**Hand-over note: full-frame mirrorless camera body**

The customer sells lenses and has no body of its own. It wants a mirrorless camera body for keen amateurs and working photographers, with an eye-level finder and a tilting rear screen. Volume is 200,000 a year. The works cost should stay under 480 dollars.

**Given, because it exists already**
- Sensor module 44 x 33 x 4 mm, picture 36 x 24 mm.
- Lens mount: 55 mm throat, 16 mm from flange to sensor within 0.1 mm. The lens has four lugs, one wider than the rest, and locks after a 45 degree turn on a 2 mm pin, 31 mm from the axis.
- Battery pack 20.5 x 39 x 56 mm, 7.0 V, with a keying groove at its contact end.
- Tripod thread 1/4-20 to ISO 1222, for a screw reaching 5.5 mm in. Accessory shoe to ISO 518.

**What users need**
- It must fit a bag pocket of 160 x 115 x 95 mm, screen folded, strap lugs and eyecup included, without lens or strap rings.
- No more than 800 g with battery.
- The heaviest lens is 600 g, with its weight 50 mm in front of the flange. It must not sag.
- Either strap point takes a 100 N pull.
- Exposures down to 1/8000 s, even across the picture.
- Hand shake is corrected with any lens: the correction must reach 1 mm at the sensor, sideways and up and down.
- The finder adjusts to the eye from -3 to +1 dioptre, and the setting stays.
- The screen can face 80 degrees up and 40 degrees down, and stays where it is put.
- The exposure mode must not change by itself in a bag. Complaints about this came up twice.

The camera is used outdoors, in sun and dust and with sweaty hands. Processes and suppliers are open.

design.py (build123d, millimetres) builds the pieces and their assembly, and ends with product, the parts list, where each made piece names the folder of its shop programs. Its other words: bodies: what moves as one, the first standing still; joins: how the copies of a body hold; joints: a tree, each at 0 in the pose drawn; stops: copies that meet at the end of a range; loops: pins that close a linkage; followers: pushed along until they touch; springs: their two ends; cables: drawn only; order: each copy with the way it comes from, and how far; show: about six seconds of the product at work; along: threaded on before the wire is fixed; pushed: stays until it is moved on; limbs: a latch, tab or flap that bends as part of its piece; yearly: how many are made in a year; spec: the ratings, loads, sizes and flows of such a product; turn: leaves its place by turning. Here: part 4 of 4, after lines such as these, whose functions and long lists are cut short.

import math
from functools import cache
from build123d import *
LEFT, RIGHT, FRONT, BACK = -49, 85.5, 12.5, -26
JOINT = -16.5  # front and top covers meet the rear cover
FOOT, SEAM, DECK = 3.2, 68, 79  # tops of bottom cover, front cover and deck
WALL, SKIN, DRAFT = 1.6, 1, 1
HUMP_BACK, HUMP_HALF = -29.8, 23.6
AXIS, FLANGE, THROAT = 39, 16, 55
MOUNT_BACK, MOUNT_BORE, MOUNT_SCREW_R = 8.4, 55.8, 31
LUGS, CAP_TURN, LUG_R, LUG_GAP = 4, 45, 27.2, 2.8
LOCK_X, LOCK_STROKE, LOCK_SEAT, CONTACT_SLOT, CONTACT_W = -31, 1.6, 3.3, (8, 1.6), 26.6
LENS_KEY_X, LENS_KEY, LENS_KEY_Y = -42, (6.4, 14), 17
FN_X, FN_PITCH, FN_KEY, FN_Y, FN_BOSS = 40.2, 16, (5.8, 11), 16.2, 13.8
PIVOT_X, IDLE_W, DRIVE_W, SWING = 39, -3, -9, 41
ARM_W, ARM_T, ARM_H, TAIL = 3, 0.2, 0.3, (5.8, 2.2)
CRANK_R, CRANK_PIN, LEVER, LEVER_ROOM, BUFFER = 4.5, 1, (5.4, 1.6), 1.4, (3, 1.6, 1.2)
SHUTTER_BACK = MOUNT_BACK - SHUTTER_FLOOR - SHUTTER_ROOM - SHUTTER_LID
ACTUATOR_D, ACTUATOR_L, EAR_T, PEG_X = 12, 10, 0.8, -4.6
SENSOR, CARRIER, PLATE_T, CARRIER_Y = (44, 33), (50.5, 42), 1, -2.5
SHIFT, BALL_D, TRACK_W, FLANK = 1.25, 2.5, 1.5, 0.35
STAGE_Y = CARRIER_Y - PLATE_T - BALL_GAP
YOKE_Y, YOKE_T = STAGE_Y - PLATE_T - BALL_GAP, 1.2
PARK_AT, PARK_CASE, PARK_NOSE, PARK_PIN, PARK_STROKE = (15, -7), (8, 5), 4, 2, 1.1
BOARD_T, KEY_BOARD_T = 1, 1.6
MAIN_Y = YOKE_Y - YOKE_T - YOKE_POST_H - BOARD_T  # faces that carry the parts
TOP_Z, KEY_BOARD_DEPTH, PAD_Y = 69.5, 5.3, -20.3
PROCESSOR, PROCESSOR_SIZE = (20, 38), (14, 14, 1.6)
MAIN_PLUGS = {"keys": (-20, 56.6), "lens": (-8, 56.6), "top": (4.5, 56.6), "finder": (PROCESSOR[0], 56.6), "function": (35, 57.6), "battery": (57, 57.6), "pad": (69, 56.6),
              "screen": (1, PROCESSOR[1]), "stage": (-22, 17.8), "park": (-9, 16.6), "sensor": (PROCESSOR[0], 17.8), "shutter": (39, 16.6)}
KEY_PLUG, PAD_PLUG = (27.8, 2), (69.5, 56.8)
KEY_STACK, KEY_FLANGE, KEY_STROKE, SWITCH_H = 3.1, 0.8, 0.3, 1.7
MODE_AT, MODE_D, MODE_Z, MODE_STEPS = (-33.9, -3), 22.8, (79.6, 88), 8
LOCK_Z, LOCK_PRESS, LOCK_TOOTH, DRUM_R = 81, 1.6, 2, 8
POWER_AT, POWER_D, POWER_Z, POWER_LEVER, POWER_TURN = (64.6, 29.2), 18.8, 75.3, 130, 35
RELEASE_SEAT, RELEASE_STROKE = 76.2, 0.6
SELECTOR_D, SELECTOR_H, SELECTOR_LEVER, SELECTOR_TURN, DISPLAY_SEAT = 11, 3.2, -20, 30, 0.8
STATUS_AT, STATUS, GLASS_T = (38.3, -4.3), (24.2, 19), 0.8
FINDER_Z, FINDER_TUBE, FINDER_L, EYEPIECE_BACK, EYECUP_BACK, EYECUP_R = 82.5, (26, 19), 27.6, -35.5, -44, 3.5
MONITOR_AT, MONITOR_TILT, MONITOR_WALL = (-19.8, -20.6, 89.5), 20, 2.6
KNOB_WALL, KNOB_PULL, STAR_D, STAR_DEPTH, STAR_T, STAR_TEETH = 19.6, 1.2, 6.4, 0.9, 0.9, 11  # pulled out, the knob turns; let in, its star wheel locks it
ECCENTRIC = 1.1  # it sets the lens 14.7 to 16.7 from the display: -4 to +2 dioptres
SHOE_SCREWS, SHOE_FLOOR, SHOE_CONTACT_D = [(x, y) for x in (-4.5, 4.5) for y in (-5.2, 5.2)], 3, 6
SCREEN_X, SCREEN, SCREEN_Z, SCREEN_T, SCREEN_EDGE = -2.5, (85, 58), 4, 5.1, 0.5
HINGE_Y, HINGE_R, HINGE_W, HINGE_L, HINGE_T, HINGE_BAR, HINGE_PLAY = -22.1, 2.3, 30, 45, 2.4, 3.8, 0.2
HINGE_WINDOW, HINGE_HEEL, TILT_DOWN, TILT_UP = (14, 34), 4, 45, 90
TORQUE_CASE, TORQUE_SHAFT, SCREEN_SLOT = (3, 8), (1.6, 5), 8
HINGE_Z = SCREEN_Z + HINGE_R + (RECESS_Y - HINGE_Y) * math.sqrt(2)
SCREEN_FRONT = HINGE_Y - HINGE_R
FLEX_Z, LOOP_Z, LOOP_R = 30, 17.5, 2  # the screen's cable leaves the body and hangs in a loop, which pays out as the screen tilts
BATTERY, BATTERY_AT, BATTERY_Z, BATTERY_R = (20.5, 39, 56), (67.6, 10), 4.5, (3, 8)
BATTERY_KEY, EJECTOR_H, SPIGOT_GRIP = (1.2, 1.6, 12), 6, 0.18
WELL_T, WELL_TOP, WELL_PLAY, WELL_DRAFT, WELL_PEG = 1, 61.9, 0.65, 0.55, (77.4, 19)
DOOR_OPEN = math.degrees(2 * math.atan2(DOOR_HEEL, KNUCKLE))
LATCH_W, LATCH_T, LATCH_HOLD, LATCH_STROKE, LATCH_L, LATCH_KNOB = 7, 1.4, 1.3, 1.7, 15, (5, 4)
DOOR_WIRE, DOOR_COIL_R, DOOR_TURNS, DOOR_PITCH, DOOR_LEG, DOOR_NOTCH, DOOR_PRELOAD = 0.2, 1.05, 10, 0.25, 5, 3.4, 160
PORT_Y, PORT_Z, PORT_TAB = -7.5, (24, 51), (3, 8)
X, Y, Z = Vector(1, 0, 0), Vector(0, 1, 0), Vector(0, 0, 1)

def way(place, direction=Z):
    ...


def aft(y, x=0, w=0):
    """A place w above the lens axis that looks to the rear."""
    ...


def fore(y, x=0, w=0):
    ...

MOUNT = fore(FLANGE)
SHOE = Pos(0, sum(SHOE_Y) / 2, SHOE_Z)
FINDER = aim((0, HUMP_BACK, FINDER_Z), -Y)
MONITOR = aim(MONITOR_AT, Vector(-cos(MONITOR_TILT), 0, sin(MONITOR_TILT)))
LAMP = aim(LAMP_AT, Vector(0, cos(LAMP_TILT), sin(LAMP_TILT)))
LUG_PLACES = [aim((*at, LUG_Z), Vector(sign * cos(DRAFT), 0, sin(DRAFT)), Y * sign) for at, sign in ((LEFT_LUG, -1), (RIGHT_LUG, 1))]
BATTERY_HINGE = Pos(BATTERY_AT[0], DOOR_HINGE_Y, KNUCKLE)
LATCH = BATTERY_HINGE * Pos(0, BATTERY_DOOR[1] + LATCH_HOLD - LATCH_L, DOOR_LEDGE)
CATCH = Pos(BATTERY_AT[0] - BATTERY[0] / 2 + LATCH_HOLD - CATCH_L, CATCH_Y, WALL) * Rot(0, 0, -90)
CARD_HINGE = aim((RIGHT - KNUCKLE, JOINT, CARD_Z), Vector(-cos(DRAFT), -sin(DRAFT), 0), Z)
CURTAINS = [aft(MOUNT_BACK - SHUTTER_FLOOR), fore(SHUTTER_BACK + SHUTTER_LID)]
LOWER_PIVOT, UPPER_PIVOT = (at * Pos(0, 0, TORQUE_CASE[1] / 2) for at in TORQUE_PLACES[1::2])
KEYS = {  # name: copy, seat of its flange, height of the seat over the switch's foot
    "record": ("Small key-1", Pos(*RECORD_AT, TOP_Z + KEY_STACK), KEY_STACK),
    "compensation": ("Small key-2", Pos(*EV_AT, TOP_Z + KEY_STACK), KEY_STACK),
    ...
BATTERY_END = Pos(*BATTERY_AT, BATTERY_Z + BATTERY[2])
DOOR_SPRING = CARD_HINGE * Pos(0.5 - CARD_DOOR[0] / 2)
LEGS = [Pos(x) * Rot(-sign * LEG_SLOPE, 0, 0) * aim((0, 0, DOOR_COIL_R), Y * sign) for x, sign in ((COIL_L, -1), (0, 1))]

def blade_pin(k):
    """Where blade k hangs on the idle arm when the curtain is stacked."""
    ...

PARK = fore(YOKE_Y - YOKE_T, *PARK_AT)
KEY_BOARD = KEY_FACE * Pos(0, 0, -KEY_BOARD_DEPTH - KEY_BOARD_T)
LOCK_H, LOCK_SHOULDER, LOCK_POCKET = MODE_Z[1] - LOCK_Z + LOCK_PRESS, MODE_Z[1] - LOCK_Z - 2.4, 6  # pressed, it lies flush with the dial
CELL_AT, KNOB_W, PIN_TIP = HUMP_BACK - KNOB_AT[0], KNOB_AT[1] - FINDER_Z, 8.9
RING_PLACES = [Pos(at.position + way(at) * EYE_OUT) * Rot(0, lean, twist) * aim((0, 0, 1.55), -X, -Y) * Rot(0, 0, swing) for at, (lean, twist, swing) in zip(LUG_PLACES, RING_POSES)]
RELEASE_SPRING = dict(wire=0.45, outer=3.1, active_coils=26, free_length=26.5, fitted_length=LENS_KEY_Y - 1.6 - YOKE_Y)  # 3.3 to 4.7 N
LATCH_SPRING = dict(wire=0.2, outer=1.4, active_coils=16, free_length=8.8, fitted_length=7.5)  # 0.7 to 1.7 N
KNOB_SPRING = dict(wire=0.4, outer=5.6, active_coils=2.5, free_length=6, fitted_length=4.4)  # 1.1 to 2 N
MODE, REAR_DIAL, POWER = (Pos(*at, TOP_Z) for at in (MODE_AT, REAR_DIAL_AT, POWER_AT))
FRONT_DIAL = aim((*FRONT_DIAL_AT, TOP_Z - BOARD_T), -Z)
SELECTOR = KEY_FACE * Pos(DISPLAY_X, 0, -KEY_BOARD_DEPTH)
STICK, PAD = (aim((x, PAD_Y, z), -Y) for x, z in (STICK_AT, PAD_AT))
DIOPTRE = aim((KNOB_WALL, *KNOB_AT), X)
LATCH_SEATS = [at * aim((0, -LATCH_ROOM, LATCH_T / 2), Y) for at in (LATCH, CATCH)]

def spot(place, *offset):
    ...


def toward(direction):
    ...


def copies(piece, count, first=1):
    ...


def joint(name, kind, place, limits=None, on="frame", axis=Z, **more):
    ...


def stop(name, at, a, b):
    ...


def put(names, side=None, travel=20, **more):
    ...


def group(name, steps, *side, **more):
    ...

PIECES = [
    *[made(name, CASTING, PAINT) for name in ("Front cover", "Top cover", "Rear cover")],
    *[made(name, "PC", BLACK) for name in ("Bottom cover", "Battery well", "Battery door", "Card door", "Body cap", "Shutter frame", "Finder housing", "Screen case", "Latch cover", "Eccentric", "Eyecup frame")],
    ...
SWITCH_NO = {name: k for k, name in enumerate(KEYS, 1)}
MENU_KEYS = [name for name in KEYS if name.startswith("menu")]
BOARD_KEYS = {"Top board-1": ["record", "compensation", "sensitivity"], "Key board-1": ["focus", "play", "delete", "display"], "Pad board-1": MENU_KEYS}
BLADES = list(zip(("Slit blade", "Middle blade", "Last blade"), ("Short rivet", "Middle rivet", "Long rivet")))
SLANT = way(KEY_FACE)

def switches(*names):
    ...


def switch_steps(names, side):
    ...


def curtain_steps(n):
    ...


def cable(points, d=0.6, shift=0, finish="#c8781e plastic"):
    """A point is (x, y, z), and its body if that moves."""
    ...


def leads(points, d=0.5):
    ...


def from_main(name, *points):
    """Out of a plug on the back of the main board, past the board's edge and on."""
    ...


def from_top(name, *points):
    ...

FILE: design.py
# All plugs of the main board are closed from behind, before the rear cover; the screen's cable is led out through it and plugged into the panel last.
CABLES = [
    *[cable(from_main("battery", (58, -13.5, 64.4), (63, -7, 64.5), (BATTERY_AT[0], -4, WELL_TOP + 0.5)), 0.9, shift, colour + " plastic")
      for shift, colour in ((1.5, "red"), (0, "yellow"), (-1.5, "black"))],  # plus, thermistor and minus
    cable(from_top("main", (4.5, -14.6, 70.6), (4.5, -16.2, 68.5)) + from_main("top")[::-1]),
    cable(from_main("keys", (-17, -15, 65.5), (25, -15.2, 66), (27.8, -15.9, 69), (27.8, -14.8, 71.5), (27.8, -16.7, 72.6), tuple((KEY_BOARD * Pos(*KEY_PLUG, KEY_BOARD_T)).position))),
    cable(from_main("pad", (PAD_PLUG[0], -19, 64.3), (PAD_PLUG[0], -21.3, 63), (PAD_PLUG[0], PAD_Y - 0.5, PAD_PLUG[1]))),
    cable(from_main("finder", (17, -16.2, 68), (16, -15.4, 71), (15.5, -11, 71.6), (15, 0, 72), (12, 1.6, 76), (9, HUMP_BACK + FINDER_L + 2, 80))),
    cable([(MAIN_PLUGS["screen"][0] + 1.8, MAIN_Y - 0.5, PROCESSOR[1]), (-5, -16.4, PROCESSOR[1]), (-5, -17.3, 34), (SCREEN_X, -17.8, FLEX_Z + 1),
           *[(SCREEN_X, HINGE_Y + LOOP_R, z) for z in (FLEX_Z - 1, FLEX_Z - 4, LOOP_Z + 3, LOOP_Z)],
           *[(SCREEN_X, HINGE_Y - out, z, "screen arm") for out, z in ((0, LOOP_Z - LOOP_R), (LOOP_R, LOOP_Z), (LOOP_R, LOOP_Z + 3), (LOOP_R - 0.5, 42))],
           *[(SCREEN_X, SCREEN_FRONT - depth, HINGE_Z + HINGE_L - SCREEN_SLOT, "screen") for depth in (0, 1.3)]]),
    cable(from_main("sensor", (19, -13.5, 10.8), (14, -5, 13.5), (10, 0.4, 15), (10, 0.4, AXIS - SENSOR[1] / 2, "stage up"))),
    *[lead for x, z in ((-11.6, 40), (11.6, 40), (-5.5, 26.6), (5.5, 26.6)) for lead in leads(from_main("stage", (-21, -13.5, 10.8), (-12, -10, 13.4), (x, -6.8, 14), (x, -6.5, 19), (x, -6.3, 24.4), (x, -4.4, z, "stage up")))],
    *leads(from_main("park", (-8, -13.5, 10.8), (0, -11.5, 13.5), (10, -11, 22), (PARK_AT[0], -11, AXIS + PARK_AT[1] - PARK_CASE[0] / 2))),
    *[lead for w in (DRIVE_W, -DRIVE_W) for lead in leads(from_main("shutter", (38, -13.5, 10.8), (36, -6.6, 14.6), (38, -6.6, AXIS + w - 4), (PIVOT_X, SHUTTER_BACK - ACTUATOR_L, AXIS + w)))],
    cable(from_main("lens", (-7, -13, 64.3), *[(0, y, AXIS + CONTACT_W) for y in (0, 7, 10.5)], (0, 10.8, 62.2))),
    *[lead for w in (1, -1) for lead in leads(from_main("function", (37, -13, 64.3), (51.8, -7, 63.6), (52, 0, 50), (51, 8, AXIS + 3 * w), (45, 9, AXIS + 4 * w), (FN_X + 1, 8.8, AXIS + w * (FN_PITCH / 2 - 1.2))))],
    cable(from_top("status", (40, -14, 71), (40, -13, 74.5), (40, -10, DECK - GLASS_T - 1.4))),
    *leads(from_top("speaker", (61.5, -1.5, 71.5), (60.5, -1.9, DECK - WALL - 2))),
    *leads(from_top("lamp", (-21, 4.8, 71), (-34, 5.6, 72.5), tuple((LAMP * Pos(0, 0, -3.4)).position))),
    *leads(from_top("monitor", (-14.5, 4.5, 72), (-16.5, -2, 77), (-15.8, -14, 82), (-15.2, MONITOR_AT[1] + 1.5, 87.7))),
    *leads(from_top("shoe", (-10, 1.5, 71.6), (-14.2, -2, 74), (-14.3, -8, 88), (-12.9, -10, 92.4), (-6, -14.5, 92.8), tuple((SHOE * Pos(0, 0, -SHOE_FLOOR)).position))),
]

product = {
    "name": "Full-frame mirrorless camera body",
    "yearly": 200000,
    "pieces": {name: piece for kind in PIECES for name, piece in kind.items()},
    "bodies": {
        "frame": ["Front cover-1"],
        "cap": ["Body cap-1"],
        "lens release": ["Lens release-1", "Lock pin-1"],
        "mode": ["Mode dial-1", "Mode shaft-1"],
        "mode lock": ["Lock button-1"],
        "rear dial": ["Rear dial-1", "Rear encoder shaft-1"],
        "front dial": ["Front dial-1", "Front encoder shaft-1"],
        "power": ["Power collar-1", "Power rotor-1"],
        "release": ["Release button-1", "Release plunger-1"],
        "selector": ["Selector-1", "Selector rotor-1"],
        "joystick": ["Joystick-1", "Tilt stem-1"],
        "pad": ["Four way pad-1", "Tilt stem-2"],
        **{name: [KEYS[name][0], f"Key plunger-{n}", f"Key cushion-{n}"] for name, n in SWITCH_NO.items()},
        "dioptre": ["Dioptre knob-1", "Eccentric-1"],
        "finder lens": ["Lens cell-1", "Finder lens-1"],
        "eyecup": ["Eyecup frame-1", "Eyecup-1"],
        "screen arm": ["Hinge arm-1", *copies("Torque shaft", 4)],
        "screen": ["Screen case-1", "Screen-1", *copies("Torque case", 2, 3)],
        "battery door": ["Battery door-1", "Latch cover-1", "Latch spring-1", *copies("Door pin", 2)],
        "door latch": ["Door latch-1"],
        "battery catch": ["Battery catch-1"],
        "card door": ["Card door-1", *copies("Door pin", 2, 3)],
        "battery": ["Battery-1"],
        "shoe cover": ["Shoe cover-1"],
        "stage across": ["Stage frame-1", *copies("Ball", 3, 4)],
        "stage up": ["Carrier-1", "Sensor-1", "Filter-1", *copies("Coil", 4)],
        "parking lock": ["Parking pin-1"],
        **{f"curtain {n}": [f"Actuator shaft-{n}"] for n in (1, 2)},
        **{f"{arm.lower()} {n}": [f"{arm}-{n}"] for n in (1, 2) for arm in ("Drive arm", "Idle arm")},
        **{f"{blade.lower()} {n}": [f"{blade}-{n}", *copies(rivet, 2, 2 * n - 1)] for n in (1, 2) for blade, rivet in BLADES},
    },
    "joins": [
        *[[a + "-1", b + "-1", "glue"] for a, b in (
            ("Grip skin", "Front cover"), ("Thumb skin", "Rear cover"), ("Lens contacts", "Front cover"), ("Status window", "Top cover"), ("Status display", "Status window"), ("Speaker", "Top cover"),
            ("Focus lamp", "Top cover"), ("Sensor", "Carrier"), ("Filter", "Sensor"), ("Finder lens", "Lens cell"), ("Eyepiece glass", "Finder housing"), ("Finder display", "Finder housing"),
            ("Eyecup", "Eyecup frame"), ("Screen", "Screen case"), ("Thermal pad", "Processor"), ("Shoe contact", "Shoe"), ("Battery contacts", "Battery well"), ("Port flap", "Front cover"),
            ("Cable sleeve", "Front cover"), ("Parking lock", "Yoke"), ("Mode dial", "Mode shaft"), ("Joystick", "Tilt stem"), ("Dioptre knob", "Eccentric"))],
        ["Four way pad-1", "Tilt stem-2", "glue"],
        *[[a + "-1", b + "-1", "press"] for a, b in (
            ("Rear dial", "Rear encoder shaft"), ("Front dial", "Front encoder shaft"), ("Power collar", "Power rotor"), ("Selector", "Selector rotor"),
            ("Tripod socket", "Front cover"), ("Battery spring", "Battery well"))],
        ["Lens release-1", "Lock pin-1", "overmould"],
        ["Latch cover-1", "Battery door-1", "weld"],
        *[[copy, "Front cover-1", "glue"] for copy in copies("Door seal", 2)],
        *[[copy, "Hinge arm-1", "press"] for copy in copies("Torque shaft", 4)],
        *[[copy, seat, "press"] for copy, seat in zip(copies("Torque case", 4), copies("Hinge block", 2) + ["Screen case-1"] * 2)],
        *[[f"Key cushion-{n}", f"Key plunger-{n}", "glue"] for n in SWITCH_NO.values()],
        *[[copy, f"{blade}-{n}", "stake"] for n in (1, 2) for blade, rivet in BLADES for copy in copies(rivet, 2, 2 * n - 1)],
        *[[copy, "Carrier-1", "glue"] for copy in copies("Coil", 4)],
        *[[copy, "Yoke-1", "glue"] for copy in copies("Magnet", 4)],
        *[[f"Key switch-{SWITCH_NO[name]}", board, "solder"] for board, names in BOARD_KEYS.items() for name in names],
        *[[f"Key switch-{SWITCH_NO[name]}", seat, "glue"] for name, seat in (("monitor", "Finder housing-1"), ("function 1", "Shutter frame-1"), ("function 2", "Shutter frame-1"))],
        *[[f"{part}-1", "Top board-1", "solder"] for part in ("Release switch", "Power switch", "Mode switch", "Rear encoder", "Front encoder")],
        ["Selector switch-1", "Key board-1", "solder"],
        ["Processor-1", "Main board-1", "solder"],
        *[[copy, "Pad board-1", "solder"] for copy in copies("Tilt switch", 2)],
        *[[f"Strap ring-{n}", f"Strap lug-{n}", "linked"] for n in (1, 2)],
        *[[f"Ring guard-{n}", f"Strap ring-{n}", "snap"] for n in (1, 2)],
    ],
    "joints": [
        # Locked, the cap is held by the friction of the mount spring; the hand holds it only when it is off
        joint("cap", "turn-slide", MOUNT, {"turn": [0, CAP_TURN], "slide": [0, 40]}, after={"cap.turn": CAP_TURN}, comes_out=True, holds_by="hand"),
        joint("shoe cover", "slide", SHOE, [0, 18], axis=-Y, comes_out=True, holds_by=["Shoe cover-1", "Shoe-1"], lifted=True),
        joint("lens release", "slide", aft(MOUNT_BACK, LENS_KEY_X), [0, LOCK_STROKE]),
        joint("mode", "hinge", MODE, after={"mode lock": LOCK_PRESS}, holds_by=["Lock button-1", "Top cover-1"]),
        joint("mode lock", "slide", Pos(*MODE_AT, LOCK_Z), [0, LOCK_PRESS], "mode", -Z),
        joint("rear dial", "hinge", REAR_DIAL, holds_by=["Rear encoder-1", "Rear encoder shaft-1"]),
        joint("front dial", "hinge", FRONT_DIAL, holds_by=["Front encoder-1", "Front encoder shaft-1"]),
        joint("power", "hinge", POWER, [0, POWER_TURN], axis=-Z, holds_by=["Power switch-1", "Power rotor-1"]),

        joint("release", "slide", Pos(*POWER_AT, RELEASE_SEAT), [0, RELEASE_STROKE], axis=-Z, holds_by=["Release switch-1", "Release plunger-1"]),
        joint("selector", "hinge", SELECTOR, [0, SELECTOR_TURN], holds_by=["Selector switch-1", "Selector rotor-1"]),
        *[joint(name, "ball", at * Pos(0, 0, 1), [-3, 3], holds_by=[f"Tilt switch-{n}", f"Tilt stem-{n}"]) for n, name, at in ((1, "joystick", STICK), (2, "pad", PAD))],
        *[joint(name, "slide", KEYS[name][1], [0, KEY_STROKE], axis=-Z, holds_by=switches(name)) for name in KEYS],
        joint("dioptre", "turn-slide", DIOPTRE, {"slide": [0, KNOB_PULL]}, after={"dioptre.slide": KNOB_PULL}, holds_by=["Dioptre knob-1", "Top cover-1"]),
        joint("eyecup", "slide", FINDER, [0, 26], axis=Y, comes_out=True, holds_by=["Eyecup-1", "Finder housing-1"], lifted=True),
        joint("finder lens", "slide", FINDER * Pos(0, 0, CELL_AT), [-ECCENTRIC, ECCENTRIC]),
        joint("screen arm", "hinge", LOWER_PIVOT, [0, TILT_DOWN], holds_by=["Torque case-2", "Torque shaft-2"], lifted=True),
        joint("screen", "hinge", UPPER_PIVOT, [0, TILT_DOWN + TILT_UP], "screen arm", -Z, after={"screen arm": TILT_DOWN}, holds_by=["Torque case-4", "Torque shaft-4"], lifted=True),
        joint("battery door", "hinge", BATTERY_HINGE, [0, DOOR_OPEN], axis=-X, after={"door latch": LATCH_STROKE}, holds_by=["Door latch-1", "Bottom cover-1"], lifted=True),
        joint("door latch", "slide", LATCH, [0, LATCH_STROKE], "battery door", -Y),
        joint("battery catch", "slide", CATCH, [0, LATCH_STROKE], axis=-Y),
        joint("battery", "slide", Pos(*BATTERY_AT, AXIS), [0, 62], axis=-Z, after={"door latch": LATCH_STROKE, "battery door": DOOR_OPEN, "battery catch": LATCH_STROKE},
              comes_out=True, holds_by=["Battery catch-1", "Battery-1"], lifted=True),
        joint("card door", "turn-slide", CARD_HINGE, {"slide": [0, LATCH_STROKE], "turn": [0, DOOR_OPEN]}, axis=-Y, about=toward(way(CARD_HINGE, -X)), after={"card door.slide": LATCH_STROKE},
              holds_by=["Card door-1", "Door seal-1"], lifted=True),
        # Before the supply is let go, the coils centre the stage and the parking pin drops into the carrier.
        joint("parking lock", "slide", PARK, [0, PARK_STROKE], axis=-Z, holds_by=["Parking lock-1", "Parking pin-1"]),
        *[joint(name, "slide", aft(y), [-SHIFT, SHIFT], on, axis, after={"parking lock": PARK_STROKE}, holds_by=["Parking pin-1", "Carrier-1"])
          for name, y, on, axis in (("stage across", STAGE_Y, "frame", X), ("stage up", CARRIER_Y, "stage across", Y))],
        *[joint(f"curtain {n}", "hinge", at * Pos(PIVOT_X, DRIVE_W, ARM_H), [0, 2 * SWING], axis=-Z, holds_by=[f"Actuator-{n}", f"Actuator shaft-{n}"]) for n, at in enumerate(CURTAINS, 1)],
        *[joint(f"{arm} {n}", "hinge", at * Pos(PIVOT_X, w, ARM_H), axis=-Z) for n, at in enumerate(CURTAINS, 1) for arm, w in (("drive arm", DRIVE_W), ("idle arm", IDLE_W))],
        *[joint(f"{blade.lower()} {n}", "hinge", at * Pos(blade_pin(k)) * Pos(0, DRIVE_W - IDLE_W, ARM_H), on=f"drive arm {n}") for n, at in enumerate(CURTAINS, 1) for k, (blade, _) in enumerate(BLADES)],
    ],
    "loops": [
        *[{"between": [f"drive arm {n}", f"curtain {n}"], "type": "slot", "at": spot(tail, CRANK_R, 0, ARM_H), "axis": toward(Y), "along": toward(way(tail, X))}
          for n, at in enumerate(CURTAINS, 1) for tail in [at * Pos(PIVOT_X, DRIVE_W) * Rot(0, 0, SWING)]],
        *[{"between": [f"{blade.lower()} {n}", f"idle arm {n}"], "at": spot(at * Pos(blade_pin(k)), 0, 0, ARM_H), "axis": toward(Y)} for n, at in enumerate(CURTAINS, 1) for k, (blade, _) in enumerate(BLADES)],
    ],
    "followers": [{"joint": "finder lens", "between": ["Lens cell-1", "Eccentric-1"], "pushed": True}],
    "limbs": [
        {"name": "port flap", "of": "Port flap-1", "box": [[LEFT - 2, JOINT - 4, PORT_Z[0] - 1], [LEFT + WALL, PORT_Y, PORT_Z[1] + 1]], "at": spot(Pos(LEFT, PORT_Y, AXIS)), "axis": toward(-Z), "range": [0, 90]},
    ],
    "stops": [
        *[stop("cap.turn", at, "Body cap-1", "Front cover-1") for at in (0, CAP_TURN)],
        stop("cap.slide", 0, "Body cap-1", "Bayonet ring-1"), stop("shoe cover", 0, "Shoe cover-1", "Shoe-1"),
        stop("lens release", 0, "Lens release-1", "Front cover-1"), stop("lens release", LOCK_STROKE, "Lens release-1", "Yoke-1"),
        stop("dioptre.slide", 0, "Dioptre knob-1", "Top cover-1"), stop("dioptre.slide", KNOB_PULL, "Eccentric-1", "Top cover-1"), stop("eyecup", 0, "Eyecup frame-1", "Finder housing-1"),
        stop("mode lock", 0, "Lock button-1", "Mode dial-1"), stop("mode lock", LOCK_PRESS, "Lock button-1", "Mode shaft-1"),
        stop("release", 0, "Release button-1", "Power collar-1"), stop("release", RELEASE_STROKE, "Release button-1", "Release switch-1"),
        *[stop(name, KEY_STROKE, f"Key plunger-{n}", f"Key switch-{n}") for name, n in SWITCH_NO.items()],
        stop("screen arm", TILT_DOWN, "Hinge arm-1", "Rear cover-1"), stop("screen", TILT_DOWN + TILT_UP, "Screen case-1", "Hinge arm-1"),
        stop("battery door", DOOR_OPEN, "Battery door-1", "Bottom cover-1"), stop("card door.turn", DOOR_OPEN, "Card door-1", "Rear cover-1"),
        stop("card door.slide", 0, "Card door-1", "Front cover-1"), stop("card door.slide", LATCH_STROKE, "Card door-1", "Rear cover-1"),
        *[stop(name, at, name.capitalize() + "-1", guide) for name, guide in (("door latch", "Battery door-1"), ("battery catch", "Bottom cover-1")) for at in (0, LATCH_STROKE)],
        *[stop(name, sign * SHIFT, "Carrier-1", f"Stage buffer-{n}") for name in ("stage across", "stage up") for sign, n in ((-1, 1), (1, 4))],
        *[stop(f"curtain {n}", at, f"Actuator shaft-{n}", f"Shutter buffer-{2 * n - 1 + k}") for n in (1, 2) for k, at in enumerate((0, 2 * SWING))],
    ],
    "springs": [
        {"copy": "Lens release spring-1", "from": ["frame", spot(fore(YOKE_Y, LENS_KEY_X))], "to": ["lens release", spot(fore(YOKE_Y + RELEASE_SPRING["fitted_length"], LENS_KEY_X))]},
        {"copy": "Lock spring-1", "from": ["mode", spot(Pos(*MODE_AT, LOCK_Z - LOCK_PRESS))], "to": ["mode lock", spot(Pos(*MODE_AT, LOCK_Z + LOCK_POCKET))]},
        {"copy": "Knob spring-1", "from": ["frame", spot(DIOPTRE)], "to": ["dioptre", spot(DIOPTRE, 0, 0, -KNOB_SPRING["fitted_length"])]},
        *[{"copy": f"Latch spring-{n}", "from": [seat, spot(at)], "to": [slider, spot(at, 0, 0, LATCH_SPRING["fitted_length"])]}
          for n, at, seat, slider in zip((1, 2), LATCH_SEATS, ("battery door", "frame"), ("door latch", "battery catch"))],
        {"copy": "Door spring-1", "from": ["frame", spot(DOOR_SPRING * LEGS[0], 0, 0, DOOR_LEG)], "to": ["card door", spot(DOOR_SPRING * LEGS[1], 0, 0, DOOR_LEG)]},
        {"copy": "Battery spring-1", "from": ["frame", spot(BATTERY_END, 0, 0, EJECTOR_H)], "to": ["battery", spot(BATTERY_END)]},
    ],
    "cables": CABLES,
    "order": [
        put("Front cover-1"),
        put("Tripod socket-1", Z, 13), put("Lens contacts-1, Cable sleeve-1", Y), put("Mount spring-1", Y), put("Bayonet ring-1", Y), put(copies("Mount screw", 4), Y),
        *group("top", [
            put("Top cover-1"),
            *[step for n, at in enumerate(LUG_PLACES, 1) for step in (put(f"Strap lug-{n}", way(at)), put(f"Lug washer-{n}", -way(at), 2), put(f"Lug screw-{n}", -way(at), 3))],
            put("Shoe-1", Z), put("Shoe contact-1", Z), put(copies("Shoe screw", 4), Z), put("Status window-1", Z), put("Status display-1, Speaker-1", -Z), put("Focus lamp-1", way(LAMP)),
            *group("eccentric", [put("Eccentric-1"), put("Knob spring-1", X)], -X, 10), put("Dioptre knob-1", X), put("Rear key-3", -way(MONITOR), 8),
            *group("finder", [put("Finder housing-1"), *group("cell", [put("Lens cell-1"), put("Finder lens-1", Y)], Y, 30), put("Finder display-1", Y), put("Eyepiece glass-1", -Y), *switch_steps(["monitor"], way(MONITOR))], -Z, 35),
            put(copies("Small screw", 2, 12), -Y), put("Small key-1, Small key-2, Large key-1", -Z),
            *group("top board", [
                put("Top board-1"), *switch_steps(BOARD_KEYS["Top board-1"], Z), put("Release switch-1, Release plunger-1", Z), put("Power switch-1, Power rotor-1", Z),
                put("Mode switch-1, Mode shaft-1", Z), put("Rear encoder-1, Rear encoder shaft-1", Z), put("Front encoder-1, Front encoder shaft-1", -Z)], -Z, 20),
            put(copies("Small screw", 6), -Z), put("Front dial-1", -Z), put("Rear dial-1", Z), put("Release button-1", Z), put("Power collar-1", Z),
            put("Lock spring-1", Z), put("Lock button-1", Z), put("Mode dial-1", Z)], Z, 30),
        put(copies("Top screw", 3), -Z, 7),
        *group("lens release", [put("Lock pin-1"), put("Lens release-1", -Y)], -Y, 40), put("Lens release spring-1", -Y, 40), put(copies("Function key", 2), -Y, 40),
        *group("shutter", [
            put("Shutter frame-1"), *switch_steps(["function 1", "function 2"], Y), *group("curtain 1", curtain_steps(1), -Y, 5),
            put("Middle plate-1", -Y), put(copies("Shutter spacer", 4), -Y), *group("curtain 2", curtain_steps(2), -Y, 5),
            put("Shutter cover-1", -Y), put(copies("Shutter buffer", 4), -Y), *[put(f"Actuator-{n}, Actuator shaft-{n}", -Y) for n in (1, 2)]], -Y, 30),
        put(copies("Shutter screw", 4), -Y, 30),
        put(copies("Stage shim", 4), -Y),
        *group("stage", [
            put("Yoke-1"), put(copies("Magnet", 4) + copies("Ball", 3) + copies("Stage post", 4), Y), put(copies("Stage nut", 4), -Y), put(copies("Stage buffer", 4), Y),
            put("Parking lock-1, Parking pin-1", -Y), put("Stage frame-1", Y), put(copies("Ball", 3, 4), Y),
            *group("carrier", [put("Carrier-1"), put(copies("Coil", 4), -Y), put("Sensor-1", Y), put("Filter-1", Y)], Y, 10), put("Front yoke-1", Y), put(copies("Stage screw", 4), Y)], -Y, 30),
        put(copies("Board post", 4), -Y),
        *group("base", [
            put("Bottom cover-1"),
            *group("battery door", [put("Battery door-1"), put("Door pin-1", -X), put("Door pin-2", X)], Z, 50, turn={"at": spot(BATTERY_HINGE), "axis": toward(-X), "angle": 90}),
            put("Door latch-1", Z), put("Latch spring-1", Z), put("Latch cover-1", Z),
            put("Battery catch-1", Z), put("Latch spring-2", Z),
            *group("well", [put("Battery well-1"), put("Battery contacts-1", Z), put("Battery spring-1", -Z, 66), put("Battery-1", -Z, 60)], Z, 10), put(copies("Well screw", 2), -Z)], -Z, 70),
        put(copies("Base screw", 4) + copies("Grip screw", 2), -Z),
        *group("main board", [put("Main board-1"), put("Processor-1", -Y), put("Thermal pad-1", -Y)], -Y, 20), put(copies("Board screw", 4), -Y),
        put(copies("Door seal", 2), X),
        *group("card door", [put("Card door-1"), put("Door spring-1", -X), put("Door pin-3", -Z), put("Door pin-4", Z)], path=[toward(-2.8 * Y), toward(20 * X)]), put("Port flap-1", -Y),
        *group("back", [
            put("Rear cover-1"), put(copies("Hinge block", 2), -Y), put(copies("Hinge screw", 4), Y), put("Large key-2", -SLANT, 8), put("Rear key-1, Rear key-2", path=[toward(-3.5 * SLANT), toward(15 * Y)]), put(copies("Rear key", 5, 4), Y),
            *group("key board", [put("Key board-1"), *switch_steps(BOARD_KEYS["Key board-1"], SLANT), put("Selector switch-1, Selector rotor-1", SLANT)], path=[toward(-0.5 * SLANT), toward(15 * Y)]),
            put(copies("Small screw", 2, 7), -SLANT, 6), put("Display key-1", SLANT), put("Selector-1", SLANT),
            *group("pad board", [put("Pad board-1"), *switch_steps(MENU_KEYS, -Y), *[put(f"Tilt switch-{n}, Tilt stem-{n}", -Y) for n in (1, 2)]], Y, 20),
            put(copies("Small screw", 3, 9), Y), put("Joystick-1, Four way pad-1", -Y)], -Y, 40),
        put(copies("Rear screw", 4), -Y),
        *group("screen", [put("Screen case-1"), put("Hinge arm-1", Y), put("Torque case-3, Torque shaft-3", -X), put("Torque case-4, Torque shaft-4", X)], -Y, 30),
        *[put(f"Torque case-{n}, Torque shaft-{n}", path=[toward(14 * out), toward(-15 * Z)]) for n, out in ((1, -X), (2, X))],
        put("Screen-1, Thumb skin-1, Shoe cover-1", -Y), put("Grip skin-1", Y, 35), *group("eyecup", [put("Eyecup frame-1"), put("Eyecup-1", -Y)], Z, 26),
        *[step for n, at, out in zip((1, 2), RING_PLACES, (-2 * Z, 2 * X)) for step in (put(f"Strap ring-{n}", in_place="opened"), put(f"Ring guard-{n}", path=[toward(-2.4 * way(at)), toward(out)]))],
        put("Body cap-1", Y, turn={"at": spot(MOUNT), "axis": toward(Y), "angle": CAP_TURN}),
    ],
    "show": [
        {"move": {"cap.turn": CAP_TURN, "power": POWER_TURN, "mode lock": LOCK_PRESS}, "seconds": 0.7},
        {"move": {"cap.slide": 40, "mode": 90, "parking lock": PARK_STROKE, "dioptre.slide": KNOB_PULL}, "seconds": 0.9},
        {"move": {"mode lock": 0, "rear dial": 120, "front dial": 120, "dioptre.turn": 3 * 360 / STAR_TEETH, "stage across": SHIFT}, "seconds": 0.9},
        {"move": {"release": RELEASE_STROKE, "curtain 1": 2 * SWING, "stage across": 0, "dioptre.slide": 0}, "light": True, "seconds": 0.5},
        {"move": {"curtain 1": 0}, "seconds": 0.4},
        {"move": {"curtain 2": 2 * SWING}, "seconds": 0.4},
        {"move": {"curtain 2": 0, "release": 0}, "seconds": 0.4},
        {"move": {"screen arm": TILT_DOWN}, "seconds": 0.8},
        {"move": {"screen": TILT_DOWN + TILT_UP}, "seconds": 1},
    ],
    "spec": {"volts": 7, "watts": 4, "grams": 705, "mates": [["Tripod socket-1", "1/4-20"]]},
}
